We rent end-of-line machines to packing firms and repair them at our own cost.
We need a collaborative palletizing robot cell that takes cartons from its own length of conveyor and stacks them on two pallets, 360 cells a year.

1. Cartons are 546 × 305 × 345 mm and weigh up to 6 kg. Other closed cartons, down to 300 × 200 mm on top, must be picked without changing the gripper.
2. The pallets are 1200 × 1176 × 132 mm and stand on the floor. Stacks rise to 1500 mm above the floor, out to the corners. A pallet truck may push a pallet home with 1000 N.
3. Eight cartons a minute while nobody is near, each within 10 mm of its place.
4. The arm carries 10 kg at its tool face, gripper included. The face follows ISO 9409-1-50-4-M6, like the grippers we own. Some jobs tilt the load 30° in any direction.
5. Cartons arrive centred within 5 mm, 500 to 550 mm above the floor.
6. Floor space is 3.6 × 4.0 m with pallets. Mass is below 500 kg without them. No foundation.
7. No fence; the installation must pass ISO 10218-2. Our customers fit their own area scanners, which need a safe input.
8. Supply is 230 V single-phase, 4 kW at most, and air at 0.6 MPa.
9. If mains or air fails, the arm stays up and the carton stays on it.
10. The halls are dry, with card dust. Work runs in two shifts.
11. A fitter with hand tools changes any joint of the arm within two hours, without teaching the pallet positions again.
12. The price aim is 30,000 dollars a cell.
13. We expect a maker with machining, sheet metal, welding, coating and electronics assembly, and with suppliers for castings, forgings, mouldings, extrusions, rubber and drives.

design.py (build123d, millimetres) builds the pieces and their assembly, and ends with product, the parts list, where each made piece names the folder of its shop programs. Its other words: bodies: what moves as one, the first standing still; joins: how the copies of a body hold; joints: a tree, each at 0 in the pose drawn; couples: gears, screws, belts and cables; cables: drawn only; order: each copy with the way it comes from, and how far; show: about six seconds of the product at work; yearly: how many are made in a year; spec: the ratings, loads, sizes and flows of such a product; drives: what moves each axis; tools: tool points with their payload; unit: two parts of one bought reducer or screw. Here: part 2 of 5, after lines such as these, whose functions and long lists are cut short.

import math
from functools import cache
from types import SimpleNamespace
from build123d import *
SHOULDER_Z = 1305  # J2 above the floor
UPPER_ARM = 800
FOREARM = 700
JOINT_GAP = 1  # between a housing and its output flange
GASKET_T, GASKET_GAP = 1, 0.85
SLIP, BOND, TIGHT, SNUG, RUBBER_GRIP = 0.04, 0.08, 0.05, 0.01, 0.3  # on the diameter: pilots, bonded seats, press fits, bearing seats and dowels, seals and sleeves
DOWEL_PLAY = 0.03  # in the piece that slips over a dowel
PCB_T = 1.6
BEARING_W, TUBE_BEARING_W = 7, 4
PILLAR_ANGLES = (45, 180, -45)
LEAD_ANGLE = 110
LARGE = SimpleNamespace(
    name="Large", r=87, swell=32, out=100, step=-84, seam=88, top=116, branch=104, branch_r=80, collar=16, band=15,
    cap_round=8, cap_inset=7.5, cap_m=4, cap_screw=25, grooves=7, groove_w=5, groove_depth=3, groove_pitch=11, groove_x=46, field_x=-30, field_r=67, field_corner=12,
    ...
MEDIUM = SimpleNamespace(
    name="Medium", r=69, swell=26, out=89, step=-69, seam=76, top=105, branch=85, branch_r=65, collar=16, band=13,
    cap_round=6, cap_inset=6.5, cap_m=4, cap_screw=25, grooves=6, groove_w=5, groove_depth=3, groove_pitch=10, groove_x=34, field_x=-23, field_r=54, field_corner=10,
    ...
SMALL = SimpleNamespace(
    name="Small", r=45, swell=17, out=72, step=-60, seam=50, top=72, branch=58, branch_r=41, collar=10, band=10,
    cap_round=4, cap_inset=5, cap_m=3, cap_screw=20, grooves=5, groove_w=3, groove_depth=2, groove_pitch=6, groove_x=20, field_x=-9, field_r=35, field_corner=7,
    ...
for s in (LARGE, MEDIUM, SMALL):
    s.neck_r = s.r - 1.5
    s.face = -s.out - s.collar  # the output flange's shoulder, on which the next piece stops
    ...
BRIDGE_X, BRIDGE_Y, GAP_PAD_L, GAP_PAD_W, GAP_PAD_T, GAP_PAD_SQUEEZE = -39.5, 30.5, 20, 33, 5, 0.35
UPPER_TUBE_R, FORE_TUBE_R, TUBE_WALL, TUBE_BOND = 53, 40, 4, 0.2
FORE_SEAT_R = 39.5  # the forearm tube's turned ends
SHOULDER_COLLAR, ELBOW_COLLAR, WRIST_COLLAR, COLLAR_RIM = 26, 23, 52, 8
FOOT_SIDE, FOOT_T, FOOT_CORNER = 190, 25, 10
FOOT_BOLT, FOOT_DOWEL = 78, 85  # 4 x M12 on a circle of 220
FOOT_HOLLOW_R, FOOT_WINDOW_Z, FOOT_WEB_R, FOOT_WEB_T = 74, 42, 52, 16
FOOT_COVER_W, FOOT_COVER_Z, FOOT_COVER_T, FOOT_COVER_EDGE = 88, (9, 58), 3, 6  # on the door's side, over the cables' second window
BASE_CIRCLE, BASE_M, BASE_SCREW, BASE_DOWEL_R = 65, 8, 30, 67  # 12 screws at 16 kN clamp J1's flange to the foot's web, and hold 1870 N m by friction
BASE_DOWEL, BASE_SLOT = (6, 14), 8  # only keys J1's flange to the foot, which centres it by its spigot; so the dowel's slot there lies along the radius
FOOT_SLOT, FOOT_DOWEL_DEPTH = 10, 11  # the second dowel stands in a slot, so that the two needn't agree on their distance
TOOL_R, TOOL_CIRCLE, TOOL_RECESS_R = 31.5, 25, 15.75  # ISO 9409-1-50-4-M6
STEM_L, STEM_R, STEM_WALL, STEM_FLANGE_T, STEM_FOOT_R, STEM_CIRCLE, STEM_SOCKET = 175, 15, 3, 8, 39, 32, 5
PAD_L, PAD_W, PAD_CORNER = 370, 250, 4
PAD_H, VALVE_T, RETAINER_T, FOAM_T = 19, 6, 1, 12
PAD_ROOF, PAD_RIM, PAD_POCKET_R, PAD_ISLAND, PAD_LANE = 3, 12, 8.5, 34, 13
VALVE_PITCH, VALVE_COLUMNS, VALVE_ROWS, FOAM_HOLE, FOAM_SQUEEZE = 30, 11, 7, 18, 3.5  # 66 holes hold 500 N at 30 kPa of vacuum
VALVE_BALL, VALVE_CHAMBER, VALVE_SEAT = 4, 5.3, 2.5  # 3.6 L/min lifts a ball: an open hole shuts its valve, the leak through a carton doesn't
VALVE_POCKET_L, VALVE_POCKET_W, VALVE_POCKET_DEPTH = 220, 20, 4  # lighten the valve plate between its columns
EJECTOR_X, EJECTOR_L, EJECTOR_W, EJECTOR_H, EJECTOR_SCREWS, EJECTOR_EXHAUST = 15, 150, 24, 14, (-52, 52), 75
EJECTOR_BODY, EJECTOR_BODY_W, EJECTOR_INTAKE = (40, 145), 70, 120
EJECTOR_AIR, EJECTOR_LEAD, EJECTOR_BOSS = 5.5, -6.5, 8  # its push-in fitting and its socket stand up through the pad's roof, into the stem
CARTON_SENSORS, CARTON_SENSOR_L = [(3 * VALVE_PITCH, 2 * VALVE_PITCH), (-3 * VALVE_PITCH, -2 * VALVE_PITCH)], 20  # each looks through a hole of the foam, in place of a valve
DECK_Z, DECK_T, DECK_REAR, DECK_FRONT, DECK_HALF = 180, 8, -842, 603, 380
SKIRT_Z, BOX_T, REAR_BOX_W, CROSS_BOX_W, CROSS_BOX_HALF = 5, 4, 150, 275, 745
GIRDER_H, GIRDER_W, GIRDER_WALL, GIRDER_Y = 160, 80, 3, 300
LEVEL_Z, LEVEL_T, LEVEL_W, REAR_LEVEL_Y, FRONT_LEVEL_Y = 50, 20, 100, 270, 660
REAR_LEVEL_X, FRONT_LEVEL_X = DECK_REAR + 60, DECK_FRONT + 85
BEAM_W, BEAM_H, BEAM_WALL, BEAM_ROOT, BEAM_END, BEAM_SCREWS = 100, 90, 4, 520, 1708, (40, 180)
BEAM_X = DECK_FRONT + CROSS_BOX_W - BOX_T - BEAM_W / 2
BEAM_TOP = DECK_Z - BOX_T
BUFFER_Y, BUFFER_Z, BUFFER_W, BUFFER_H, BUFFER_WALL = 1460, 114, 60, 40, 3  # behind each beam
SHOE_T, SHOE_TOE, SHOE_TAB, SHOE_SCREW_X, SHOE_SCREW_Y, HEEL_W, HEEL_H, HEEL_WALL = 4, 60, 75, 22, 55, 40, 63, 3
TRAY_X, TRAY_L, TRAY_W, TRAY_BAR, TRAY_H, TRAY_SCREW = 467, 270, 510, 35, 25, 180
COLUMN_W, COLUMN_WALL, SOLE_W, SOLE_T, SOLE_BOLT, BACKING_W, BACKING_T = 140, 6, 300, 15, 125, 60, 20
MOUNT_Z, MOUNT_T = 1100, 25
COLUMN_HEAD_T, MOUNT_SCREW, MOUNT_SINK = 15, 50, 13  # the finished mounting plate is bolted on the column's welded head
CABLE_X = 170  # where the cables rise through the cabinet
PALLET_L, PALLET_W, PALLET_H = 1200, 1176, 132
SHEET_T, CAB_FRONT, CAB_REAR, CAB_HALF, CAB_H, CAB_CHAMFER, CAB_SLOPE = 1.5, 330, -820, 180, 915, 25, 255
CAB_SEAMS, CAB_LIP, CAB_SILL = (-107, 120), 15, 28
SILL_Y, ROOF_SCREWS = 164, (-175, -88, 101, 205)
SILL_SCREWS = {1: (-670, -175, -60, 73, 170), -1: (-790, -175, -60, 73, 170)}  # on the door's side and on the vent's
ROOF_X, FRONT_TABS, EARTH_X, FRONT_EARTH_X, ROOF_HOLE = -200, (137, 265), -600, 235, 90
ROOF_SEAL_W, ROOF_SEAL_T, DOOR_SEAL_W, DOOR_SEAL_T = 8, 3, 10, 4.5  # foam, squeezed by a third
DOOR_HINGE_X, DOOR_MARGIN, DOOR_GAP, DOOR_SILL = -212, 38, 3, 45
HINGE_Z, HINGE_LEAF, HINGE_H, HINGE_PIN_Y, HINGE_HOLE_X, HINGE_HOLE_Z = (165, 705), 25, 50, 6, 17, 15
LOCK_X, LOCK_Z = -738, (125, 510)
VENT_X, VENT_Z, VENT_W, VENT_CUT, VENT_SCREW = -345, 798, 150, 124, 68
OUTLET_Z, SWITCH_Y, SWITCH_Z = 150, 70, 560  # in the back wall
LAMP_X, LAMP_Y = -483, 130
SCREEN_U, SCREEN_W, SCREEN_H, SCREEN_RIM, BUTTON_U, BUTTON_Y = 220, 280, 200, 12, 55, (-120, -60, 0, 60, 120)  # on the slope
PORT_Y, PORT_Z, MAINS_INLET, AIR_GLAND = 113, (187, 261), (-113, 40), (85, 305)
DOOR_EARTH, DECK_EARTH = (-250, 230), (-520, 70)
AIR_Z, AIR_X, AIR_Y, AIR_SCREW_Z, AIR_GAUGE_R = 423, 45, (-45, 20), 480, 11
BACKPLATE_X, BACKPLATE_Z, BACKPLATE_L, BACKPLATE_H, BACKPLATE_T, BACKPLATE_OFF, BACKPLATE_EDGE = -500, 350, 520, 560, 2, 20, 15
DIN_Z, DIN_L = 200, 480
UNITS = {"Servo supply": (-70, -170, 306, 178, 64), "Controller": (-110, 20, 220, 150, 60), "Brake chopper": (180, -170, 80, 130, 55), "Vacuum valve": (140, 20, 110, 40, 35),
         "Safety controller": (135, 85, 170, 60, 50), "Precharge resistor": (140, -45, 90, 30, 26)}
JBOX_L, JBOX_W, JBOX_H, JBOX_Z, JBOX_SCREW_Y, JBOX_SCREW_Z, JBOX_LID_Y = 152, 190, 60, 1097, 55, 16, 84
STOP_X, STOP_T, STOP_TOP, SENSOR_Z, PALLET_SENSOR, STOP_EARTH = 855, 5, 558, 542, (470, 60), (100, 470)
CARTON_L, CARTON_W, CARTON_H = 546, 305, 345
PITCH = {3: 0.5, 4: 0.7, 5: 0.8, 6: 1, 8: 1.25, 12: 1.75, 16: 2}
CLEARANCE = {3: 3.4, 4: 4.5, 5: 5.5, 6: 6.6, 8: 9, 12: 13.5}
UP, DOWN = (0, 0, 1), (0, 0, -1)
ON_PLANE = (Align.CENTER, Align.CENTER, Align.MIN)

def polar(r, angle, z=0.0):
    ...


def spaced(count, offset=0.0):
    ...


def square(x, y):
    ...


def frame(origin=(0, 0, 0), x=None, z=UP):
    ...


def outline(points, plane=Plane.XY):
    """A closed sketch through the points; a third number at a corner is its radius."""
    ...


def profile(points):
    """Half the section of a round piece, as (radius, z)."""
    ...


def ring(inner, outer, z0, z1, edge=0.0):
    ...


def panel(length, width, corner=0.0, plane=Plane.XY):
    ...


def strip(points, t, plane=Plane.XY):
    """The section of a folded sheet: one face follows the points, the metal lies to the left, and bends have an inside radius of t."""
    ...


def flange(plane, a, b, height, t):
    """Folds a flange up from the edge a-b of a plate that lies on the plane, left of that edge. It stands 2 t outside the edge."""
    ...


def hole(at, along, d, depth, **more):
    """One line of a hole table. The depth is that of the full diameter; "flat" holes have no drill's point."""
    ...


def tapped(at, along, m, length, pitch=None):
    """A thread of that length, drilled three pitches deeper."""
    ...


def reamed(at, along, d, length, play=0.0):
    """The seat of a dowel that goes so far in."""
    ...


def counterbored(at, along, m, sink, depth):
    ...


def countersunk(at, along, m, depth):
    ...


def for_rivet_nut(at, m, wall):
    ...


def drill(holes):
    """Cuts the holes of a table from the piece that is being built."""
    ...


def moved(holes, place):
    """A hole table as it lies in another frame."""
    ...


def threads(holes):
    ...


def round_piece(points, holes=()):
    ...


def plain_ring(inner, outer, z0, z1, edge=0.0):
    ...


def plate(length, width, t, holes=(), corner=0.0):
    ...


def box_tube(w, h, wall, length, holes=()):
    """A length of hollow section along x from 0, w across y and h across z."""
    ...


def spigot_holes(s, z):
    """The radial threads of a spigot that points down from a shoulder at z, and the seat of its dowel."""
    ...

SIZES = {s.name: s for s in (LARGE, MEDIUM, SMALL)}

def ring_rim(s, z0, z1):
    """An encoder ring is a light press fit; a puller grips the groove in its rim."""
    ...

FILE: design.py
@cache
def make_output_ring(size):
    """It stops on the inner ring of the tube's bearing, which sets its gap of 0.6 to the read head."""
    s = SIZES[size]
    bore, hub, skirt = s.tube_r - SNUG / 2, s.tube_r + 0.8, s.tube_bearing_r + 2
    track, seat, top = s.head_z + PCB_T + 0.6, s.head_z + TUBE_BEARING_W, s.tube_top - 1
    return round_piece([(bore, seat), (hub, seat), (hub, seat + 1), (skirt, seat + 1), (skirt, track), *ring_rim(s, track, top), (bore, top)])


@cache
def make_read_head(size):
    """Reads the motor's ring from above and the output's ring from below; its boss holds the bearing that centres the cable tube."""
    s = SIZES[size]
    seat, boss, lip = s.tube_bearing_r - SNUG / 2, s.tube_bearing_r + 1.5, s.head_z + TUBE_BEARING_W
    with BuildPart() as piece:
        revolve(profile([(seat, s.head_z), (s.pillar_r + 4, s.head_z), (s.pillar_r + 4, s.head_z + PCB_T), (boss, s.head_z + PCB_T), (boss, lip + 0.6), (seat - 1, lip + 0.6), (seat - 1, lip), (seat, lip)]), Axis.Z)
        with Locations(Rot(0, 0, LEAD_ANGLE) * Pos(s.pillar_r + 4, 0, s.head_z), Pos(s.pillar_r + 4, 0, s.head_z)):
            Box(2 * (s.pillar_r + 2 - s.ring_r), 14, PCB_T, align=ON_PLANE, mode=Mode.SUBTRACT)
        with Locations(polar(s.ring_r + 5, -LEAD_ANGLE, s.head_z + PCB_T)):
            Box(9, 5, 4, rotation=(0, 0, 90 - LEAD_ANGLE), align=ON_PLANE)
        drill([hole(polar(s.pillar_r, a, s.head_z), UP, 3.2, PCB_T) for a in PILLAR_ANGLES])
    return piece.part


@cache
def make_grommet(size):
    s = SIZES[size]
    r, grip = s.tube_r - s.tube_wall, 0.975 * s.tube_r
    return round_piece([(r, s.tube_top), (grip, s.tube_top), (grip, s.tube_top - 1), (s.tube_r + 1, s.tube_top - 1), (s.tube_r + 1, s.tube_top + 1, 0.4), (r, s.tube_top + 1, 0.6)])


@cache
def make_lead_sleeve(size):
    """Lines the carrier's hole for the motor's leads."""
    s = SIZES[size]
    return plain_ring(s.lead / 2, (s.lead + 1 + RUBBER_GRIP) / 2, s.rear_bearing, s.brake_z)


@cache
def make_gap_pad():
    return plate(GAP_PAD_L, GAP_PAD_W, GAP_PAD_T)


PILLAR_STUD = 5


def pillar_threads(length):
    return [{"male": True, "d": 3, "pitch": PITCH[3], "from": [0, 0, 0], "to": [0, 0, -PILLAR_STUD]}, *threads([tapped((0, 0, length), DOWN, 3, 6)])]


@cache
def make_pillar(length):
    with BuildPart() as piece:
        with BuildSketch():
            RegularPolygon(2.5, 6, major_radius=False)
        extrude(amount=length)
        revolve(ring(0, 1.5, -PILLAR_STUD, 0), Axis.Z)
        drill([hole((0, 0, length), DOWN, 3, 6, flat=True)])
    return piece.part


# ---------------------------------------------------------------- Foot, tubes and collars
FOOT_H = SHOULDER_Z - LARGE.out - JOINT_GAP - MOUNT_Z
FOOT_SEAT = SHOULDER_Z + LARGE.face - LARGE.spigot - MOUNT_Z
FOOT_WEB_Z = FOOT_SEAT - FOOT_WEB_T


def foot_bore():
    """From the top: room for the flange's collar, the pilot for its spigot, and the web that it stands on"""
    s, step = LARGE, FOOT_SEAT + LARGE.spigot - 0.5
    return [(s.branch_r + 1, FOOT_H), (s.branch_r + 0.5, FOOT_H - 0.5), (s.branch_r + 0.5, step), (s.socket_r + 0.5, step), (s.socket_r, step - 0.5), (s.socket_r, FOOT_SEAT), (FOOT_WEB_R, FOOT_SEAT)]


def foot_hollow():
    """From the sole up to the web"""
    return [(FOOT_HOLLOW_R, 0), (FOOT_HOLLOW_R, FOOT_WEB_Z - 2), (FOOT_HOLLOW_R - 2, FOOT_WEB_Z), (FOOT_WEB_R, FOOT_WEB_Z)]


FOOT_DOWEL_HOLE = reamed((0, FOOT_DOWEL, 0), UP, 8, FOOT_DOWEL_DEPTH, DOWEL_PLAY)


def foot_slot():
    with BuildSketch() as sketch:
        with Locations((0, -FOOT_DOWEL)):
            SlotOverall(FOOT_SLOT, FOOT_DOWEL_HOLE["ream"], rotation=90)
    return sketch.sketch


FOOT_COVER_Y, FOOT_COVER_X = FOOT_SIDE / 2 + FOOT_COVER_T, FOOT_COVER_W / 2 - FOOT_COVER_EDGE
# Its screws: length, height, and y where they enter the foot's flange or its neck
FOOT_COVER_SCREWS = ((10, FOOT_COVER_Z[0] + FOOT_COVER_EDGE, FOOT_SIDE / 2), (25, FOOT_COVER_Z[1] - FOOT_COVER_EDGE, math.sqrt(LARGE.r**2 - (FOOT_COVER_X - 1.5) ** 2)))
FOOT_COVER_HOLES = [countersunk((side * FOOT_COVER_X, FOOT_COVER_Y, z), (0, -1, 0), 3, FOOT_COVER_Y - y + 2) for _, z, y in FOOT_COVER_SCREWS for side in (1, -1)]


def foot_cover_plan(back, z=0.0):
    """From its face back to y = back, as far as the foot's neck lets it."""
    with BuildSketch(Plane.XY.offset(z)) as sketch:
        add(outline([(-FOOT_COVER_W / 2, back), (FOOT_COVER_W / 2, back), (FOOT_COVER_W / 2, FOOT_COVER_Y, 2), (-FOOT_COVER_W / 2, FOOT_COVER_Y, 2)]))
        Circle(LARGE.r, mode=Mode.SUBTRACT)
    return sketch.sketch


@cache
def make_foot_cover():
    """It stands on the foot's flange against the neck, and its lip hangs down the flange's side."""
    with BuildPart() as piece:
        extrude(foot_cover_plan(0, FOOT_T), FOOT_COVER_Z[1] - FOOT_T, dir=UP)
        extrude(foot_cover_plan(FOOT_SIDE / 2, FOOT_T), FOOT_T - FOOT_COVER_Z[0], dir=DOWN)
        drill(FOOT_COVER_HOLES)
    return piece.part


def foot_holes():
    s = LARGE
    holes = [hole((x, y, FOOT_T), DOWN, CLEARANCE[12], FOOT_T) for x, y in square(FOOT_BOLT, FOOT_BOLT)] + [FOOT_DOWEL_HOLE]
    holes += [hole(polar(BASE_CIRCLE, a, FOOT_SEAT), DOWN, CLEARANCE[BASE_M], FOOT_WEB_T) for a in spaced(s.screws, 0.5)]
    holes += [hole(polar(s.r, a, FOOT_WINDOW_Z), polar(-1, a), 24, s.r - FOOT_HOLLOW_R + 2) for a in (0, 90)]
    holes += [tapped((side * FOOT_COVER_X, y, z), (0, -1, 0), 3, math.ceil(y - FOOT_COVER_Y + length + 2)) for length, z, y in FOOT_COVER_SCREWS for side in (1, -1)]
    return holes + [tapped((FOOT_SIDE / 2, y, JBOX_Z + JBOX_SCREW_Z - MOUNT_Z), (-1, 0, 0), 5, 12) for y in (JBOX_SCREW_Y, -JBOX_SCREW_Y)]


@cache
def make_foot():
    with BuildPart() as piece:
        extrude(panel(FOOT_SIDE, FOOT_SIDE, FOOT_CORNER), FOOT_T, dir=UP)
        revolve(profile([(0, FOOT_T), (LARGE.r, FOOT_T), (LARGE.r, FOOT_H, 0.5), (0, FOOT_H)]), Axis.Z)
        revolve(profile([(0, FOOT_H), *foot_bore(), *foot_hollow()[::-1], (0, 0)]), Axis.Z, mode=Mode.SUBTRACT)
        extrude(foot_slot(), FOOT_DOWEL_DEPTH, dir=UP, mode=Mode.SUBTRACT)
        with BuildSketch(Plane.XY.offset(FOOT_SEAT)):
            with Locations((BASE_DOWEL_R, 0)):
                SlotOverall(BASE_SLOT, BASE_DOWEL[0] + SLIP)
        extrude(amount=-BASE_DOWEL[1] / 2 - 1, mode=Mode.SUBTRACT)
        drill(foot_holes())
    return piece.part


COLLARS = {"Shoulder collar": (LARGE, UPPER_TUBE_R, SHOULDER_COLLAR), "Elbow collar": (MEDIUM, UPPER_TUBE_R, ELBOW_COLLAR), "Forearm collar": (MEDIUM, FORE_TUBE_R, ELBOW_COLLAR), "Wrist collar": (SMALL, FORE_TUBE_R, WRIST_COLLAR)}
WRIST_CUP = 14  # the forearm's tube is wider than the wrist's spigot, and stops so far above it


def collar_profile(name):
    """A spigot for a housing's socket under z = 0, and a cup above it in which the tube is bonded."""
    s, tube_r, height = COLLARS[name]
    seat = FORE_SEAT_R if tube_r == FORE_TUBE_R else tube_r
    spigot, cup, bore = s.socket_r - s.play / 2, seat + TUBE_BOND / 2, min(tube_r - TUBE_WALL, s.socket_r - 11)
    if s is SMALL:
        floor, outside = WRIST_CUP, [(s.branch_r, 0), (tube_r + 4, WRIST_CUP - 4), (tube_r + 4, height, 1.5)]
    else:
        floor, outside = 0, [(s.branch_r, 0, 0.3), (s.branch_r, COLLAR_RIM), (tube_r + 4, height - 3), (tube_r + 4, height, 1)]
    return [(bore, -s.spigot, 1), (spigot, -s.spigot, 0.8), (spigot, 0), *outside, (cup, height, 0.5), (cup, floor), (bore, floor)]


@cache
def make_collar(name):
    return round_piece(collar_profile(name), spigot_holes(COLLARS[name][0], 0))


UPPER_TUBE_L = UPPER_ARM - LARGE.branch - MEDIUM.branch
FORE_TUBE_L = FOREARM - MEDIUM.branch - SMALL.branch - WRIST_CUP


@cache
def make_upper_tube():
    return plain_ring(UPPER_TUBE_R - TUBE_WALL, UPPER_TUBE_R, 0, UPPER_TUBE_L)


def forearm_tube_profile():
    bore, root, tip = FORE_TUBE_R - TUBE_WALL, ELBOW_COLLAR + 0.5, FORE_TUBE_L - (WRIST_COLLAR - WRIST_CUP + 0.5)
    return [(bore, 0), (FORE_SEAT_R, 0, 0.5), (FORE_SEAT_R, root), (FORE_TUBE_R, root), (FORE_TUBE_R, tip), (FORE_SEAT_R, tip), (FORE_SEAT_R, FORE_TUBE_L, 0.5), (bore, FORE_TUBE_L)]


@cache
def make_forearm_tube():
    return round_piece(forearm_tube_profile())


# ---------------------------------------------------------------- Gripper
STEM_TUBE_L = STEM_L - 2 * (STEM_FLANGE_T - STEM_SOCKET)


def stem_flange_profile(r, pilot):
    """Its seat lies at z = 0; the tube is welded into the socket above."""
    bore, socket, floor = STEM_R - STEM_WALL, STEM_R + 0.05, STEM_FLANGE_T - STEM_SOCKET
    below = [(bore, -4), (TOOL_RECESS_R - SLIP / 2, -4, 0.5), (TOOL_RECESS_R - SLIP / 2, 0)] if pilot else [(bore, 0)]
    return [*below, (r, 0, 0.5), (r, STEM_FLANGE_T, 0.5), (socket, STEM_FLANGE_T, 0.3), (socket, floor), (bore, floor)]


def stem_holes(circle, pin):
    return [hole(polar(circle, a, STEM_FLANGE_T), DOWN, CLEARANCE[6], STEM_FLANGE_T) for a in spaced(4, 0.5)] + pin * [hole(polar(circle, 0, STEM_FLANGE_T), DOWN, 6.1, STEM_FLANGE_T)]


@cache
def make_stem_head():
    """Fits ISO 9409-1-50-4-M6."""
    return round_piece(stem_flange_profile(TOOL_R, True), stem_holes(TOOL_CIRCLE, True))


@cache
def make_stem_foot():
    return round_piece(stem_flange_profile(STEM_FOOT_R, False), stem_holes(STEM_CIRCLE, False))


@cache
def make_stem_tube():
    return plain_ring(STEM_R - STEM_WALL, STEM_R, 0, STEM_TUBE_L)


PAD_SCREWS = [(x, side * (PAD_W - PAD_RIM) / 2) for x in (-165, -55, 55, 165) for side in (1, -1)] + [(side * (PAD_L - PAD_RIM) / 2, y) for y in (-45, 45) for side in (1, -1)]
CELLS = [(x, y) for x in ((k - (VALVE_COLUMNS - 1) / 2) * VALVE_PITCH for k in range(VALVE_COLUMNS)) for y in ((k - (VALVE_ROWS - 1) / 2) * VALVE_PITCH for k in range(VALVE_ROWS)) if abs(x) > PAD_ISLAND or abs(y) > PAD_ISLAND]
VALVES = [cell for cell in CELLS if cell not in CARTON_SENSORS]
VALVE_POCKETS = [((k - VALVE_COLUMNS / 2) * VALVE_PITCH, 0) for k in range(1, VALVE_COLUMNS)]
EJECTOR_PORTS = ((EJECTOR_AIR, 11), (EJECTOR_LEAD, 9), (EJECTOR_EXHAUST, 14), *((x, CLEARANCE[4]) for x in EJECTOR_SCREWS))  # in the pad's roof: x, diameter


def pad_pockets():
    """The vacuum chamber, as (middle x, middle y, length, width): it leaves two islands under the stem's screws"""
    x, y = PAD_L / 2 - PAD_RIM, PAD_W / 2 - PAD_RIM
    link = 2 * (PAD_ISLAND + 2 * PAD_POCKET_R)
    return [*((side * (x + PAD_ISLAND) / 2, 0, x - PAD_ISLAND, 2 * y) for side in (1, -1)), *((0, side * (y + PAD_ISLAND) / 2, link, y - PAD_ISLAND) for side in (1, -1)), (0, 0, link, 2 * PAD_LANE)]


def pad_holes():
    top = [tapped(polar(STEM_CIRCLE, a, PAD_H), DOWN, 6, 10) for a in spaced(4, 0.5)] + [hole((x, 0, PAD_H), DOWN, d, PAD_ROOF) for x, d in EJECTOR_PORTS]
    return top + [countersunk((x, y, PAD_H), DOWN, 4, PAD_H) for x, y in PAD_SCREWS]


@cache
def make_pad_body():
    with BuildPart() as piece:
        extrude(panel(PAD_L, PAD_W, PAD_CORNER), PAD_H, dir=UP)
        with BuildSketch():
            for x, y, length, width in pad_pockets():
                with Locations((x, y)):
                    RectangleRounded(length, width, PAD_POCKET_R)
        extrude(amount=PAD_H - PAD_ROOF, mode=Mode.SUBTRACT)
        drill(pad_holes())
    return piece.part


@cache
def make_pad_gasket():
    with BuildPart() as piece:
        extrude(panel(PAD_L, PAD_W, PAD_CORNER), GASKET_T, dir=UP)
        extrude(panel(PAD_L - 2 * PAD_RIM, PAD_W - 2 * PAD_RIM, PAD_POCKET_R), GASKET_T, dir=UP, mode=Mode.SUBTRACT)
        drill([hole((x, y, 0), UP, CLEARANCE[4], GASKET_T) for x, y in PAD_SCREWS])
    return piece.part


def valve_holes():
    """Each ball lies in a chamber whose cone is its seat: the rush of air lifts it shut where no carton covers the foam"""
    valves = [h for x, y in VALVES for h in (hole((x, y, 0), UP, VALVE_SEAT, VALVE_T), hole((x, y, 0), UP, VALVE_CHAMBER, VALVE_BALL))]
    return valves + [tapped((x, y, 0), UP, 4, VALVE_T) for x, y in PAD_SCREWS] + [tapped((x, y, 0), UP, 5, VALVE_T, pitch=0.5) for x, y in CARTON_SENSORS]


@cache
def make_valve_plate():
    with BuildPart() as piece:
        add(plate(PAD_L, PAD_W, VALVE_T, valve_holes(), PAD_CORNER))
        with BuildSketch(Plane.XY.offset(VALVE_T)):
            with Locations(VALVE_POCKETS):
                SlotOverall(VALVE_POCKET_L, VALVE_POCKET_W, rotation=90)
        extrude(amount=-VALVE_POCKET_DEPTH, mode=Mode.SUBTRACT)
    return piece.part


@cache
def make_ball_retainer():
    with BuildPart() as piece:
        with BuildSketch():
            RectangleRounded(PAD_L, PAD_W, PAD_CORNER)
            with Locations(VALVES):
                SlotOverall(7, 2, mode=Mode.SUBTRACT)
            with Locations(CARTON_SENSORS):
                Circle(3.5, mode=Mode.SUBTRACT)
        extrude(amount=RETAINER_T)
    return piece.part


@cache
def make_foam():
    return plate(PAD_L - 4, PAD_W - 4, FOAM_T, [hole((x, y, 0), UP, FOAM_HOLE, FOAM_T) for x, y in CELLS], PAD_CORNER)


@cache
def make_valve_ball():
    with BuildPart() as piece:
        Sphere(VALVE_BALL / 2)
    return piece.part


@cache
def make_carton_sensor():
    """Its hexagon and sealing ring bear on the valve plate at z = 0; it looks down."""
    with BuildPart() as piece:
        with BuildSketch():
            RegularPolygon(4, 6, major_radius=False)
        extrude(amount=4)
        revolve(profile([(0, -VALVE_T), (2.5, -VALVE_T, 0.3), (2.5, 0), (3.5, 0), (3.5, CARTON_SENSOR_L - VALVE_T, 0.5), (0, CARTON_SENSOR_L - VALVE_T)]), Axis.Z)
    return piece.part


EJECTOR_HOLES = [tapped((x, 0, 0), DOWN, 4, 9) for x in EJECTOR_SCREWS]


@cache
def make_ejector_gasket():
    """Shuts the roof's holes off from the vacuum"""
    with BuildPart() as piece:
        extrude(panel(EJECTOR_L, EJECTOR_W, 3, Plane((EJECTOR_X, 0, 0))), GASKET_T, dir=UP)
        drill([hole((x, 0, 0), UP, d, GASKET_T) for x, d in EJECTOR_PORTS])
    return piece.part

@cache
def make_ejector():
    """Air comes in at a push-in fitting in the top, draws on the ports in its sides through a filter and a non-return flap, and leaves through the pad's roof."""
    start, end = EJECTOR_BODY
    with BuildPart() as piece:
        extrude(panel(EJECTOR_L, EJECTOR_W, 3, Plane((EJECTOR_X, 0, 0))), EJECTOR_H, dir=DOWN)
        extrude(panel(end - start, EJECTOR_BODY_W, 3, Plane(((start + end) / 2, 0, 0))), EJECTOR_H, dir=DOWN)
        with BuildSketch():
            for x, r in ((EJECTOR_AIR, 5), (EJECTOR_LEAD, 4)):
                with Locations((x, 0)):
                    Circle(r)
        extrude(amount=EJECTOR_BOSS)
        drill([hole((x, 0, EJECTOR_BOSS), DOWN, d, 14, flat=True) for x, d in ((EJECTOR_AIR, 6), (EJECTOR_LEAD, 3))])
        drill([*EJECTOR_HOLES, hole((EJECTOR_EXHAUST, 0, 0), DOWN, 12, 9, flat=True), hole((EJECTOR_INTAKE, -EJECTOR_BODY_W / 2, -EJECTOR_H / 2), (0, 1, 0), 10, EJECTOR_BODY_W)])
    return piece.part


# ---------------------------------------------------------------- Base
UNDER_DECK = DECK_Z - DECK_T
GIRDER_X = DECK_REAR + REAR_BOX_W
GIRDER_L, BACKING_L = DECK_FRONT - GIRDER_X, 2 * GIRDER_Y - GIRDER_W
SOLE_BOLTS = [(x, y) for x in (-SOLE_BOLT, SOLE_BOLT) for y in (-SOLE_BOLT, 0, SOLE_BOLT)]
SILL_PLACES = [(x, side * SILL_Y) for side, places in SILL_SCREWS.items() for x in places]
TRAY_PLACES = [(TRAY_X + x, y) for x, y in square((TRAY_L - TRAY_BAR) / 2, TRAY_SCREW)]
REAR_LEVELS = [(REAR_LEVEL_X, y) for y in (-REAR_LEVEL_Y, REAR_LEVEL_Y)]
FRONT_LEVELS = [(FRONT_LEVEL_X, y) for y in (-FRONT_LEVEL_Y, FRONT_LEVEL_Y)]
PLUG_HOLE, PLUG_HEAD_R = 35, 19  # passes a 24 mm deep socket to a levelling foot's lock nut
BUSH_HOLE, PLUG_GRIP, DRAIN_D, DUCT_X, DUCT_Y, DUCT_Z = 22, 0.7, 30, 250, 217, 35
DECK_GLAND = (DUCT_X, 50)  # grips the conveyor's mains cable


def deck_holes():
    cut = [hole((x, y, DECK_Z), DOWN, d, DECK_T) for d, places in ((CLEARANCE[12], SOLE_BOLTS), (PLUG_HOLE, REAR_LEVELS), (BUSH_HOLE, [(DUCT_X, 0)])) for x, y in places]
    return cut + [tapped((x, y, DECK_Z), DOWN, 6, DECK_T) for x, y in (*TRAY_PLACES, *SILL_PLACES, DECK_EARTH)] + [tapped((*DECK_GLAND, DECK_Z), DOWN, 16, DECK_T, pitch=1.5)]


@cache
def make_deck():
    with BuildPart() as piece:
        extrude(outline([(DECK_REAR, -DECK_HALF), (DECK_FRONT, -DECK_HALF), (DECK_FRONT, DECK_HALF), (DECK_REAR, DECK_HALF)], Plane.XY.offset(UNDER_DECK)), DECK_T, dir=UP)
        drill(deck_holes())
    return piece.part


@cache
def make_girder():
    return box_tube(GIRDER_W, GIRDER_H, GIRDER_WALL, GIRDER_L)


def inverted_channel(width, top, half, holes, front=SKIRT_Z):
    with BuildPart() as piece:
        extrude(strip([(width, front), (width, top), (0, top), (0, SKIRT_Z)], BOX_T, Plane.XZ), half - BOX_T, both=True)
        drill(holes)
    return piece.part


@cache
def make_rear_box():
    return inverted_channel(REAR_BOX_W, UNDER_DECK, DECK_HALF, [hole((x - DECK_REAR, y, UNDER_DECK), DOWN, PLUG_HOLE, BOX_T) for x, y in REAR_LEVELS], LEVEL_Z - 2)


def cross_box_holes():
    holes = [hole((x - DECK_FRONT, y, DECK_Z), DOWN, PLUG_HOLE, BOX_T) for x, y in FRONT_LEVELS]
    holes += [hole((BEAM_X - DECK_FRONT, side * (BEAM_ROOT + y), DECK_Z), DOWN, CLEARANCE[8], BOX_T) for y in BEAM_SCREWS for side in (1, -1)]
    holes += [hole((x, DUCT_Y, DUCT_Z), (1, 0, 0), BUSH_HOLE, BOX_T) for x in (0, CROSS_BOX_W - BOX_T)]
    return holes + [tapped((0, side * PALLET_SENSOR[0], PALLET_SENSOR[1]), (1, 0, 0), 12, BOX_T, pitch=1) for side in (1, -1)]


@cache
def make_cross_box():
    return inverted_channel(CROSS_BOX_W, DECK_Z, CROSS_BOX_HALF, cross_box_holes())


@cache
def make_rear_box_end():
    with BuildPart() as piece:
        extrude(outline([(0, SKIRT_Z), (REAR_BOX_W, SKIRT_Z), (REAR_BOX_W, UNDER_DECK, 2 * BOX_T), (0, UNDER_DECK, 2 * BOX_T)], Plane.XZ), BOX_T, dir=(0, 1, 0))
    return piece.part


@cache
def make_cross_box_end():
    """Notched for the stop beam."""
    x, z = BEAM_X - BEAM_W / 2 - DECK_FRONT - 0.5, BEAM_TOP - BEAM_H - 0.5
    with BuildPart() as piece:
        extrude(outline([(0, SKIRT_Z), (CROSS_BOX_W, SKIRT_Z), (CROSS_BOX_W, z), (x, z, BEAM_WALL), (x, DECK_Z), (0, DECK_Z, 2 * BOX_T)], Plane.XZ), BOX_T, dir=(0, 1, 0))
    return piece.part


def level_plate_holes(width, x):
    return [tapped((x - width / 2, 0, LEVEL_T), DOWN, 16, LEVEL_T)]


LEVEL_PLATES = {"Rear": (REAR_BOX_W, REAR_LEVEL_X - DECK_REAR), "Front": (CROSS_BOX_W, FRONT_LEVEL_X - DECK_FRONT)}


@cache
def make_level_plate(end):
    """Carries a levelling foot"""
    return plate(LEVEL_PLATES[end][0] - 2 * BOX_T, LEVEL_W, LEVEL_T, level_plate_holes(*LEVEL_PLATES[end]))


BACKING_HOLES = [tapped((0, y, BACKING_T), DOWN, 12, BACKING_T) for y in (-SOLE_BOLT, 0, SOLE_BOLT)]


@cache
def make_backing_bar():
    """Takes the pedestal's bolts under the deck"""
    return plate(BACKING_W, BACKING_L, BACKING_T, BACKING_HOLES)


BEAM_L = BEAM_END - BEAM_ROOT - SHOE_T - 1
BEAM_NUTS = {8: [(x, 0, BEAM_H / 2) for x in BEAM_SCREWS], 6: [(BEAM_END - BEAM_ROOT - SHOE_SCREW_Y, y, BEAM_H / 2) for y in (SHOE_SCREW_X, -SHOE_SCREW_X)]}
BEAM_HOLES = [for_rivet_nut(at, m, BEAM_WALL) for m, places in BEAM_NUTS.items() for at in places]


@cache
def make_stop_beam():
    return box_tube(BEAM_W, BEAM_H, BEAM_WALL, BEAM_L, BEAM_HOLES)


BUFFER_L = BEAM_X - BEAM_W / 2 - DECK_FRONT


@cache
def make_pallet_buffer():
    """Meets the pallet's outer corner in line with the cross box"""
    return box_tube(BUFFER_W, BUFFER_H, BUFFER_WALL, BUFFER_L)


@cache
def make_beam_shoe():
    """An M10 floor anchor goes through its toe where the cell is set up."""
    with BuildPart() as piece:
        extrude(strip([(-SHOE_TAB, BEAM_TOP), (0, BEAM_TOP), (0, 0), (SHOE_TOE, 0)], SHOE_T, Plane.XZ), BEAM_W / 2, both=True)
        fillet(piece.edges().filter_by(Axis.Z).group_by(Axis.X)[-1], 15)
        drill([hole((-SHOE_SCREW_Y, y, BEAM_TOP), UP, CLEARANCE[6], SHOE_T) for y in (SHOE_SCREW_X, -SHOE_SCREW_X)] + [hole((SHOE_TOE - 22, 0, 0), UP, 11, SHOE_T)])
    return piece.part


@cache
def make_shoe_heel():
    return box_tube(BEAM_W, HEEL_W, HEEL_WALL, HEEL_H)


def tray_holes(length):
    return [hole((length / 2 + x, 0, TRAY_H / 2), DOWN, CLEARANCE[6], TRAY_H) for x in (TRAY_SCREW, -TRAY_SCREW)] if length == TRAY_W else []


@cache
def make_tray_bar(length):
    """One side of the mitred frame in front of the cabinet; its long edge is toward -y."""
    with BuildPart() as piece:
        extrude(outline([(0, -TRAY_BAR / 2), (length, -TRAY_BAR / 2), (length - TRAY_BAR, TRAY_BAR / 2), (TRAY_BAR, TRAY_BAR / 2)]), TRAY_H / 2, both=True)
        drill(tray_holes(length))
    return piece.part


COLUMN_L = MOUNT_Z - MOUNT_T - COLUMN_HEAD_T - DECK_Z - SOLE_T
MOUNT_SCREWS = square(MOUNT_SCREW, MOUNT_SCREW)
COLUMN_HEAD_HOLES = [tapped((x, y, COLUMN_HEAD_T), DOWN, 12, COLUMN_HEAD_T) for x, y in MOUNT_SCREWS]
MOUNT_HOLES = [tapped((x, y, MOUNT_T), DOWN, 12, MOUNT_T) for x, y in square(FOOT_BOLT, FOOT_BOLT)] + [hole((0, y, MOUNT_T), DOWN, 7.8, 12, ream=8) for y in (FOOT_DOWEL, -FOOT_DOWEL)]
MOUNT_HOLES += [h for x, y in MOUNT_SCREWS for h in counterbored((x, y, MOUNT_T), DOWN, 12, MOUNT_SINK, MOUNT_T)]


@cache
def make_pedestal_sole():
    return plate(SOLE_W, SOLE_W, SOLE_T, [hole((x, y, 0), UP, CLEARANCE[12], SOLE_T) for x, y in SOLE_BOLTS] + [hole((0, 0, 0), UP, DRAIN_D, SOLE_T)], FOOT_CORNER)


@cache
def make_pedestal_column():
    return box_tube(COLUMN_W, COLUMN_W, COLUMN_WALL, COLUMN_L)


@cache
def make_pedestal_head():
    return plate(FOOT_SIDE, FOOT_SIDE, COLUMN_HEAD_T, COLUMN_HEAD_HOLES, FOOT_CORNER)


@cache
def make_mounting_plate():
    """No weld touches it. It is over four times as stiff as the head under it, which its screws draw flat."""
    return plate(FOOT_SIDE, FOOT_SIDE, MOUNT_T, MOUNT_HOLES, FOOT_CORNER)


LEVELLER_H = 115


@cache
def make_levelling_foot():
    with BuildPart() as piece:
        revolve(profile([(0, 0), (40, 0, 1), (40, 22, 2), (11, 22), (8, 28), (8, LEVELLER_H, 1), (0, LEVELLER_H)]), Axis.Z)
        with BuildSketch(Plane.XY.offset(LEVELLER_H)):
            RegularPolygon(4, 6, major_radius=False)
        extrude(amount=-8, mode=Mode.SUBTRACT)
    return piece.part


@cache
def make_hole_plug():
    r = (PLUG_HOLE + PLUG_GRIP) / 2
    return round_piece([(0, -4), (r, -4, 0.8), (r, 0), (PLUG_HEAD_R, 0), (PLUG_HEAD_R, 4, 2.5), (0, 4)])


@cache
def make_cable_bush():
    """Lines a hole that cables pass"""
    r = (BUSH_HOLE + PLUG_GRIP) / 2
    return round_piece([(r - 2, -DECK_T), (r, -DECK_T, 0.8), (r, 0), (r + 2, 0), (r + 2, 1.5, 0.5), (r - 2, 1.5, 0.5)])


@cache
def make_sensor():
    """Its face lies at z = 0."""
    return round_piece([(0, 0), (6, 0, 0.5), (6, 40), (4, 40), (3, 48), (0, 48)])


@cache
def make_dowel(d, length):
    r = (d + SNUG) / 2  # m6
    return round_piece([(0, 0), (r, 0, d / 10), (r, length, d / 10), (0, length)])


@cache
def make_spring_pin(d, length):
    """ISO 8752, as it sits in its hole; free, it is a tenth larger."""
    with BuildPart() as piece:
        revolve(profile([(0.3 * d, 0), ((d + SLIP) / 2, 0, d / 10), ((d + SLIP) / 2, length, d / 10), (0.3 * d, length)]), Axis.Z)
        Box(d, d / 10, length, align=(Align.MIN, Align.CENTER, Align.MIN), mode=Mode.SUBTRACT)
    return piece.part


@cache
def make_pallet():
    with BuildPart() as piece:
        Box(PALLET_L, PALLET_W, PALLET_H, align=ON_PLANE)
        with Locations((-305, 0, 33), (305, 0, 33)):
            Box(250, PALLET_W, 64, align=ON_PLANE, mode=Mode.SUBTRACT)
        with Locations((0, -237, 0), (0, 237, 0)):
            Box(PALLET_L, 308, 97, align=ON_PLANE, mode=Mode.SUBTRACT)
    return piece.part


@cache
def make_carton():
    with BuildPart() as piece:
        Box(CARTON_L, CARTON_W, CARTON_H, align=ON_PLANE)
        with Locations((0, 0, 4)):
            Box(CARTON_L - 8, CARTON_W - 8, CARTON_H - 12, align=ON_PLANE, mode=Mode.SUBTRACT)
        with Locations([(x * CARTON_L / 2, y * (CARTON_W / 4 + 10), CARTON_H - 7) for x, y in square(1, 1)]):
            Box(12, CARTON_W / 2 - 40, 3, align=ON_PLANE, mode=Mode.SUBTRACT)  # the gaps under the outer flaps
    return piece.part


# ---------------------------------------------------------------- Cabinet
BEND = 2 * SHEET_T  # what a folded edge takes of a panel
DOOR_SIDE = Plane((0, CAB_HALF, 0), x_dir=(1, 0, 0), z_dir=(0, -1, 0))
SLOPE = frame((CAB_REAR, 0, CAB_H - CAB_SLOPE), x=(1, 0, 1), z=(-1, 0, 1))
VENT = frame((VENT_X, -CAB_HALF, VENT_Z), x=(1, 0, 0), z=(0, -1, 0))
OUTLET = frame((CAB_REAR, 0, OUTLET_Z), x=(0, -1, 0), z=(-1, 0, 0))
HINGE_X = DOOR_HINGE_X - DOOR_GAP / 2
TAB_Z = CAB_H - SHEET_T - BEND  # where a wall turns in under the roof plate
CLINCH = {4: (5.4, 7.9, 2), 5: (6.4, 8.7, 2)}  # hole, body, height
CLINCH_HOLE, BUTTON_HOLE, PORT_HOLE = CLINCH[4][0], 22.5, 16.5
PORTS = [(side * PORT_Y, z) for side in (-1, 1) for z in PORT_Z]
SCREEN_SCREWS = [(SCREEN_U + u, y) for u, y in square(SCREEN_H / 2 - SCREEN_RIM / 2, SCREEN_W / 2 - 30)]
AIR_SCREWS = [(AIR_Y[0] + y, AIR_SCREW_Z) for y in (-16, 16)]


def door_outline(inset):
    """The door's opening, drawn in by inset."""
    rear, top = CAB_REAR + DOOR_MARGIN + inset, CAB_H - DOOR_MARGIN - inset
    cut = CAB_SLOPE - (DOOR_MARGIN + inset) * (2 - math.sqrt(2))
    return [(rear, DOOR_SILL + inset), (DOOR_HINGE_X - inset, DOOR_SILL + inset), (DOOR_HINGE_X - inset, top), (rear + cut, top), (rear, top - cut)]


def hinge_holes(side):
    return [hole((HINGE_X + side * HINGE_HOLE_X, CAB_HALF, z + dz), (0, -1, 0), CLINCH_HOLE, SHEET_T) for z in HINGE_Z for dz in (-HINGE_HOLE_Z, HINGE_HOLE_Z)]


def edge_holes(start, end, side=1):
    """A wall between two places is screwed to the deck through its sill, and takes the roof plate's screws in its upper flange."""
    sill = [hole((x, side * SILL_Y, 0), UP, CLEARANCE[6], SHEET_T) for x in SILL_SCREWS[side] if start < x < end]
    return sill + [hole((x, side * SILL_Y, CAB_H - SHEET_T), DOWN, CLINCH[5][0], SHEET_T) for x in ROOF_SCREWS if start < x < end]


def cut_vent(place):
    extrude(panel(VENT_CUT, VENT_CUT, 3, Plane(place)), -SHEET_T, dir=Plane(place).z_dir, mode=Mode.SUBTRACT)
    drill(moved([hole((x, y, 0), DOWN, CLEARANCE[4], SHEET_T) for x, y in square(VENT_SCREW, VENT_SCREW)], place))


def fold_edges(corners, heights):
    """Folds a flange from each edge of a panel in the door's side."""
    for a, b, height in zip(corners, corners[1:] + corners[:1], heights):
        relief = (Vector(*b) - Vector(*a)).normalized()
        flange(DOOR_SIDE, (a[0] + relief.X, a[1] + relief.Y), (b[0] - relief.X, b[1] - relief.Y), height, SHEET_T)


def rear_side():
    seam = CAB_SEAMS[0] - BEND
    corners = [(CAB_REAR, BEND), (seam, BEND), (seam, TAB_Z), (ROOF_X, TAB_Z), (ROOF_X, CAB_H), (CAB_REAR + CAB_SLOPE, CAB_H, BEND), (CAB_REAR, CAB_H - CAB_SLOPE, BEND)]
    with BuildPart() as piece:
        extrude(outline(corners, DOOR_SIDE), SHEET_T, dir=DOOR_SIDE.z_dir)
        flange(DOOR_SIDE, (CAB_REAR + BEND, BEND), (seam - 1, BEND), CAB_SILL, SHEET_T)
        flange(DOOR_SIDE, (seam, BEND + 1), (seam, TAB_Z - 1), CAB_LIP, SHEET_T)
        flange(DOOR_SIDE, (seam - 1, TAB_Z), (ROOF_X + 2, TAB_Z), CAB_SILL, SHEET_T)
    return piece.part


@cache
def make_door_side():
    with BuildPart() as piece:
        add(rear_side())
        extrude(outline([(*p, 2) for p in door_outline(0)], DOOR_SIDE), SHEET_T, dir=DOOR_SIDE.z_dir, mode=Mode.SUBTRACT)
        drill(hinge_holes(1) + edge_holes(CAB_REAR, CAB_SEAMS[0]))
    return piece.part


@cache
def make_vent_side():
    with BuildPart() as piece:
        add(rear_side())
        mirror(about=Plane.XZ, mode=Mode.REPLACE)
        cut_vent(VENT)
        drill([hole((EARTH_X, -SILL_Y, 0), UP, 6, SHEET_T), *edge_holes(CAB_REAR, CAB_SEAMS[0], -1)])
    return piece.part


@cache
def make_middle_panel():
    """It comes off, with two screws in the roof and two that are reached through the door, and opens the room in front of the pedestal."""
    start, end = CAB_SEAMS[0] + BEND, CAB_SEAMS[1] - BEND
    corners = [(start, BEND), (end, BEND), (end, TAB_Z), (start, TAB_Z)]
    with BuildPart() as piece:
        extrude(outline(corners, DOOR_SIDE), SHEET_T, dir=DOOR_SIDE.z_dir)
        fold_edges(corners, (CAB_SILL, CAB_LIP, CAB_SILL, CAB_LIP))
        drill(edge_holes(start, end))
    return piece.part


@cache
def make_front_shell():
    half = [(CAB_SEAMS[1], CAB_LIP - CAB_HALF), (CAB_SEAMS[1], -CAB_HALF), (CAB_FRONT - CAB_CHAMFER, -CAB_HALF), (CAB_FRONT, CAB_CHAMFER - CAB_HALF)]
    start, end = FRONT_TABS
    with BuildPart() as piece:
        extrude(strip(half + [(x, -y) for x, y in half[::-1]], SHEET_T), CAB_H - SHEET_T, dir=UP)
        with Locations(((start + end) / 2, 0, 0), ((start + end) / 2, 0, TAB_Z)):
            Box(end - start + 4, 2 * CAB_HALF, BEND, align=ON_PLANE, mode=Mode.SUBTRACT)
        for side in (1, -1):
            wall = Plane((0, side * CAB_HALF, 0), x_dir=(side, 0, 0), z_dir=(0, -side, 0))
            a, b = sorted((side * start, side * end))
            flange(wall, (a, BEND), (b, BEND), CAB_SILL, SHEET_T)
            flange(wall, (b, TAB_Z), (a, TAB_Z), CAB_SILL, SHEET_T)
            drill(edge_holes(start, end, side))
        drill([hole((FRONT_EARTH_X, -SILL_Y, 0), UP, 6, SHEET_T)])
        drill([hole((CAB_FRONT, y, z), (-1, 0, 0), d, SHEET_T) for d, places in ((PORT_HOLE, [*PORTS, AIR_GLAND]), (BUTTON_HOLE, [MAINS_INLET]), (CLEARANCE[5], AIR_SCREWS)) for y, z in places])
    return piece.part


ROOF_PLACES = [(x, y) for x in ROOF_SCREWS for y in (-SILL_Y, SILL_Y)]


@cache
def make_front_top():
    corner = CAB_FRONT - CAB_CHAMFER
    with BuildPart() as piece:
        top = Plane.XY.offset(CAB_H - SHEET_T)
        extrude(outline([(ROOF_X, -CAB_HALF), (corner, -CAB_HALF, BEND), (CAB_FRONT, CAB_CHAMFER - CAB_HALF, BEND), (CAB_FRONT, CAB_HALF - CAB_CHAMFER, BEND), (corner, CAB_HALF, BEND), (ROOF_X, CAB_HALF)], top), SHEET_T, dir=UP)
        extrude(panel(FOOT_SIDE + 4, FOOT_SIDE + 4, FOOT_CORNER, top), SHEET_T, dir=UP, mode=Mode.SUBTRACT)
        drill([hole((CABLE_X, 0, CAB_H), DOWN, ROOF_HOLE, SHEET_T)] + [hole((x, y, CAB_H), DOWN, CLEARANCE[5], SHEET_T) for x, y in ROOF_PLACES])
    return piece.part


@cache
def make_roof_seal():
    """Hugs the mounting plate, and is squeezed under the connector box."""
    rim, half, end = FOOT_SIDE / 2 + ROOF_SEAL_W, JBOX_W / 2 - BEND, FOOT_SIDE / 2 + JBOX_L - BEND
    side = [(-rim, -rim, FOOT_CORNER), (rim, -rim, 3), (rim, -half, 3), (end, -half, 3)]
    with BuildPart() as piece:
        extrude(outline(side + [(x, -y, radius) for x, y, radius in side[::-1]]), ROOF_SEAL_T, dir=UP)
        extrude(panel(FOOT_SIDE - 2, FOOT_SIDE - 2, FOOT_CORNER - 1), ROOF_SEAL_T, dir=UP, mode=Mode.SUBTRACT)
        drill([hole((CABLE_X, 0, 0), UP, ROOF_HOLE, ROOF_SEAL_T)])
    return piece.part


@cache
def make_back_shell():
    """Back wall, sloped desk and rear top in one."""
    with BuildPart() as piece:
        extrude(strip([(ROOF_X, CAB_H), (CAB_REAR + CAB_SLOPE, CAB_H), (CAB_REAR, CAB_H - CAB_SLOPE), (CAB_REAR, 0)], SHEET_T, Plane.XZ), CAB_HALF - SHEET_T, both=True)
        extrude(panel(SCREEN_H - 2 * SCREEN_RIM, SCREEN_W - 2 * SCREEN_RIM, 3, Plane(SLOPE * Pos(SCREEN_U, 0))), -SHEET_T, dir=Plane(SLOPE).z_dir, mode=Mode.SUBTRACT)
        drill(moved([hole((BUTTON_U, y, 0), DOWN, BUTTON_HOLE, SHEET_T) for y in BUTTON_Y] + [hole((u, y, 0), DOWN, CLEARANCE[4], SHEET_T) for u, y in SCREEN_SCREWS], SLOPE))
        drill([hole((LAMP_X, y, CAB_H), DOWN, BUTTON_HOLE, SHEET_T) for y in (LAMP_Y, -LAMP_Y)] + [hole((CAB_REAR, SWITCH_Y, SWITCH_Z), (1, 0, 0), BUTTON_HOLE, SHEET_T)])
        cut_vent(OUTLET)
    return piece.part


@cache
def make_door():
    corners = door_outline(DOOR_GAP + BEND)
    with BuildPart() as piece:
        extrude(outline(corners, DOOR_SIDE), SHEET_T, dir=DOOR_SIDE.z_dir)
        fold_edges(corners, len(corners) * [CAB_LIP])
        drill(hinge_holes(-1) + [hole((LOCK_X, CAB_HALF, z), (0, -1, 0), BUTTON_HOLE, SHEET_T) for z in LOCK_Z])
    return piece.part


@cache
def make_door_seal():
    """Stuck round the door's flanges, it fills the gap to the opening's edge."""
    with BuildPart() as piece:
        extrude(outline([(*p, 2) for p in door_outline(DOOR_GAP - DOOR_SEAL_T)], DOOR_SIDE), DOOR_SEAL_W, dir=DOOR_SIDE.z_dir)
        extrude(outline(door_outline(DOOR_GAP), DOOR_SIDE), DOOR_SEAL_W, dir=DOOR_SIDE.z_dir, mode=Mode.SUBTRACT)
    return piece.part


@cache
def make_door_jamb():
    """The door shuts against it, and the locks' cams turn behind it"""
    x, y = CAB_REAR + DOOR_MARGIN - 1, CAB_HALF - SHEET_T
    with BuildPart() as piece:
        extrude(strip([(x + 16, CAB_HALF - CAB_LIP), (x, CAB_HALF - CAB_LIP), (x, y), (x - 20, y)], SHEET_T, Plane.XY.offset(LOCK_Z[0] - 60)), LOCK_Z[1] - LOCK_Z[0] + 120, dir=UP)
    return piece.part


BACKPLATE = frame((BACKPLATE_X, SHEET_T + BACKPLATE_OFF - CAB_HALF, BACKPLATE_Z), x=(-1, 0, 0), z=(0, 1, 0))
BACKPLATE_SCREWS = square(BACKPLATE_L / 2 - BACKPLATE_EDGE, BACKPLATE_H / 2 - BACKPLATE_EDGE)
EAR, DIN_SCREWS = 14, (-DIN_L / 2 + 8, DIN_L / 2 - 8)


def unit_screws(name):
    x, y, length = UNITS[name][:3]
    return [(x + side * (length - EAR) / 2, y) for side in (1, -1)]


BACKPLATE_NUTS = [p for name in UNITS for p in unit_screws(name)] + [(x, DIN_Z) for x in DIN_SCREWS]


def backplate_holes():
    return [hole((x, y, BACKPLATE_T), DOWN, d, BACKPLATE_T) for d, places in ((CLEARANCE[6], BACKPLATE_SCREWS), (CLINCH_HOLE, BACKPLATE_NUTS)) for x, y in places]


@cache
def make_backplate():
    return plate(BACKPLATE_L, BACKPLATE_H, BACKPLATE_T, backplate_holes(), 3)


SPACER_HOLES = [tapped((0, 0, BACKPLATE_OFF), DOWN, 6, 12)]
SPACER_PROFILE = [(0, 0), (7, 0, 0.5), (7, BACKPLATE_OFF, 0.5), (0, BACKPLATE_OFF)]


@cache
def make_backplate_spacer():
    return round_piece(SPACER_PROFILE, SPACER_HOLES)


JBOX_WALL_Z = JBOX_H - SHEET_T
JBOX_LID_SCREWS = [(JBOX_L / 2 + x, y) for x, y in square(JBOX_L / 2 - 20, JBOX_LID_Y)]
JBOX_PLUG_X, JBOX_AIR_Y = CABLE_X - FOOT_SIDE / 2 + 15, -26


@cache
def make_connector_box():
    half, side = JBOX_W / 2, JBOX_W / 2 - BEND - 1
    with BuildPart() as piece:
        extrude(strip([(20 - half, JBOX_WALL_Z), (-half, JBOX_WALL_Z), (-half, 0), (half, 0), (half, JBOX_WALL_Z), (half - 20, JBOX_WALL_Z)], SHEET_T, Plane.YZ.offset(BEND)), JBOX_L - 2 * BEND, dir=(1, 0, 0))
        flange(Plane.XY, (BEND, side), (BEND, -side), JBOX_WALL_Z, SHEET_T)
        flange(Plane.XY, (JBOX_L - BEND, -side), (JBOX_L - BEND, side), JBOX_WALL_Z, SHEET_T)
        drill([hole((0, y, JBOX_SCREW_Z), (1, 0, 0), CLEARANCE[5], SHEET_T) for y in (JBOX_SCREW_Y, -JBOX_SCREW_Y)] + [hole((0, 0, MOUNT_Z + FOOT_WINDOW_Z - JBOX_Z), (1, 0, 0), BUSH_HOLE, SHEET_T)])
        drill([hole((JBOX_L, 0, JBOX_H / 2), (-1, 0, 0), PLUG_HOLE, SHEET_T)])
        drill([hole((JBOX_PLUG_X, 0, 0), UP, BUTTON_HOLE, SHEET_T), hole((JBOX_PLUG_X, JBOX_AIR_Y, 0), UP, 12.5, SHEET_T)] + [hole((x, y, JBOX_WALL_Z), DOWN, CLINCH_HOLE, SHEET_T) for x, y in JBOX_LID_SCREWS])
    return piece.part


@cache
def make_connector_lid():
    return plate(JBOX_L, JBOX_W, SHEET_T, [hole((x - JBOX_L / 2, y, 0), UP, CLEARANCE[4], SHEET_T) for x, y in JBOX_LID_SCREWS], 2)


# ---------------------------------------------------------------- Bought parts of the cabinet
@cache
def make_clinch_nut(m):
    shank, body, height = CLINCH[m]
    return round_piece([(m / 2, -0.9), (shank / 2, -0.9), (shank / 2, 0), (body / 2, 0), (body / 2, height), (m / 2, height)])


@cache
def make_earth_stud():
    return round_piece([(0, 0), (3, 0), (3, 16, 0.6), (0, 16)])


LOCK_WASHER_T, LUG_T, LUG_L, STUD_FOOT = 0.7, 1, 22, 1.5


@cache
def make_weld_stud():
    return round_piece([(0, 0), (6, 0), (6, STUD_FOOT), (3, STUD_FOOT), (3, 14, 0.6), (0, 14)])


@cache
def make_lock_washer():
    return plain_ring(3.2, 5.5, 0, LOCK_WASHER_T)


@cache
def make_earth_lug():
    """The wire is crimped in its barrel, toward +y."""
    with BuildPart() as piece:
        with BuildSketch():
            Circle(5.5)
            Rectangle(5, LUG_L, align=(Align.CENTER, Align.MIN))
            Circle(3.2, mode=Mode.SUBTRACT)
        extrude(amount=LUG_T)
        with BuildSketch(Plane((0, LUG_L, 3), z_dir=(0, -1, 0))):
            Circle(2.8)
        extrude(amount=10)
    return piece.part


@cache
def make_hinge_leaf(side):
    """The fixed leaf (side 1) has the outer knuckles and the pin, the door's leaf the middle knuckle."""
    third = HINGE_H / 6
    with BuildPart() as piece:
        extrude(outline([(side * 5.5, -HINGE_PIN_Y), (side * HINGE_LEAF, -HINGE_PIN_Y), (side * HINGE_LEAF, 3 - HINGE_PIN_Y), (side * 5.5, 3 - HINGE_PIN_Y)]), HINGE_H / 2, both=True)
        for z0, z1 in ((-3 * third, -third), (third, 3 * third)) if side > 0 else ((0.1 - third, third - 0.1),):
            revolve(ring(0, 5, z0, z1), Axis.Z)
            extrude(outline([(0, -HINGE_PIN_Y), (side * 6, -HINGE_PIN_Y), (side * 6, 3 - HINGE_PIN_Y), (0, 3 - HINGE_PIN_Y)], Plane.XY.offset(z0)), z1 - z0, dir=UP)
        revolve(ring(0, 2.5 if side > 0 else 2.55, -third, third), Axis.Z, mode=Mode.ADD if side > 0 else Mode.SUBTRACT)
        drill([hole((side * HINGE_HOLE_X, -HINGE_PIN_Y, z), (0, 1, 0), CLEARANCE[4], 3) for z in (-HINGE_HOLE_Z, HINGE_HOLE_Z)])
    return piece.part


CAM_Z, CAM_T = -CAB_LIP - SHEET_T - 0.7, 3
INSERT_HOLES = [tapped((0, 0, CAM_Z - CAM_T), UP, 5, 8)]


@cache
def make_lock_barrel():
    return round_piece([(6.05, CAM_Z + 0.2), (11, CAM_Z + 0.2), (11, 0), (14, 0), (14, 4, 1.5), (8.1, 4), (8.1, -2), (6.05, -2)])


@cache
def make_lock_insert():
    with BuildPart() as piece:
        revolve(profile([(0, CAM_Z), (6, CAM_Z), (6, -2), (8, -2), (8, 3, 0.5), (0, 3)]), Axis.Z)
        extrude(panel(8, 8, 0, Plane.XY.offset(CAM_Z)), CAM_T, dir=DOWN)
        extrude(panel(2, 12, 0, Plane.XY.offset(3)), 3, dir=DOWN, mode=Mode.SUBTRACT)
        drill(INSERT_HOLES)
    return piece.part


@cache
def make_lock_cam():
    """Its bevelled edges ride up on the jamb and draw the door in."""
    with BuildPart() as piece:
        with BuildSketch(Plane.XY.offset(CAM_Z - CAM_T)):
            with Locations((16, 0)):
                SlotCenterToCenter(32, 18)
            Rectangle(8.1, 8.1, mode=Mode.SUBTRACT)
        extrude(amount=CAM_T)
        top = piece.faces().sort_by(Axis.Z)[-1]
        chamfer(top.outer_wire().edges(), 3, 2, reference=top)
    return piece.part


VENT_HOLES = [tapped((x, y, 0), UP, 4, 5) for x, y in square(VENT_SCREW, VENT_SCREW)]


@cache
def make_vent(depth):
    """A louvred filter; behind the deep one sits the fan."""
    with BuildPart() as piece:
        extrude(panel(VENT_W, VENT_W, 4), 9, dir=UP)
        extrude(panel(VENT_CUT - 2, VENT_CUT - 2, 4), depth, dir=DOWN)
        with BuildSketch(Plane.XY.offset(9)):
            with GridLocations(0, 9, 1, 14):
                Rectangle(VENT_CUT, 5)
        extrude(amount=-7, mode=Mode.SUBTRACT)
        extrude(panel(VENT_CUT - 6, VENT_CUT - 6, 2, Plane.XY.offset(2.5)), 12, dir=DOWN, mode=Mode.SUBTRACT)
        revolve(ring(20, 57, -depth, 0), Axis.Z, mode=Mode.SUBTRACT)
        drill(VENT_HOLES)
    return piece.part


@cache
def make_filter_mat():
    with BuildPart() as piece:
        extrude(panel(VENT_CUT - 6, VENT_CUT - 6, 2, Plane.XY.offset(2.5)), 10, dir=DOWN)
    return piece.part


SCREEN_HOLES = [tapped((u - SCREEN_U, y, 0), UP, 4, 5) for u, y in SCREEN_SCREWS]


@cache
def make_touch_screen():
    with BuildPart() as piece:
        extrude(panel(SCREEN_H, SCREEN_W, 6), 9, dir=UP)
        extrude(panel(SCREEN_H - 40, SCREEN_W - 40, 2, Plane.XY.offset(9)), 1, dir=DOWN, mode=Mode.SUBTRACT)
        extrude(panel(SCREEN_H - 2 * SCREEN_RIM - 2, SCREEN_W - 2 * SCREEN_RIM - 2, 4), 35, dir=DOWN)
        drill(SCREEN_HOLES)
    return piece.part


PANEL_THREAD = 14  # length of the thread behind a panel


def panel_part(thread_r, head):
    """Stands on a panel at z = 0, and is held by a nut on its thread."""
    return round_piece([(0, -30), (thread_r - 2, -30), (thread_r - 2, -PANEL_THREAD), (thread_r, -PANEL_THREAD), (thread_r, 0), *head, (0, head[-1][1])])


@cache
def make_push_button():
    return panel_part(11, [(14.5, 0), (14.5, 10, 1), (11, 10), (11, 12, 1)])


@cache
def make_stop_button():
    return panel_part(11, [(14.5, 0), (14.5, 12), (10, 12), (10, 18), (20, 20), (20, 29, 4)])


@cache
def make_main_switch():
    """Its handle takes a padlock in the off position"""
    with BuildPart() as piece:
        add(panel_part(11, [(32, 0), (32, 10, 2), (24, 10), (24, 18, 1)]))
        extrude(panel(56, 12, 5, Plane.XY.offset(18)), 16, dir=UP)
        drill([hole((20, -6, 26), (0, 1, 0), 8, 12)])
    return piece.part

SWITCH_DEPTH = 55


@cache
def make_switch_block():
    """The main switch's contacts, which clip on its stem behind the wall"""
    with BuildPart() as piece:
        extrude(panel(48, 54, 3, Plane.XY.offset(-PANEL_THREAD - 2)), SWITCH_DEPTH - PANEL_THREAD - 2, dir=DOWN)
        drill([hole((0, 0, 0), DOWN, 18, 30, flat=True)])
    return piece.part


@cache
def make_lamp_base():
    return panel_part(11, [(22.5, 0), (22.5, 20)])
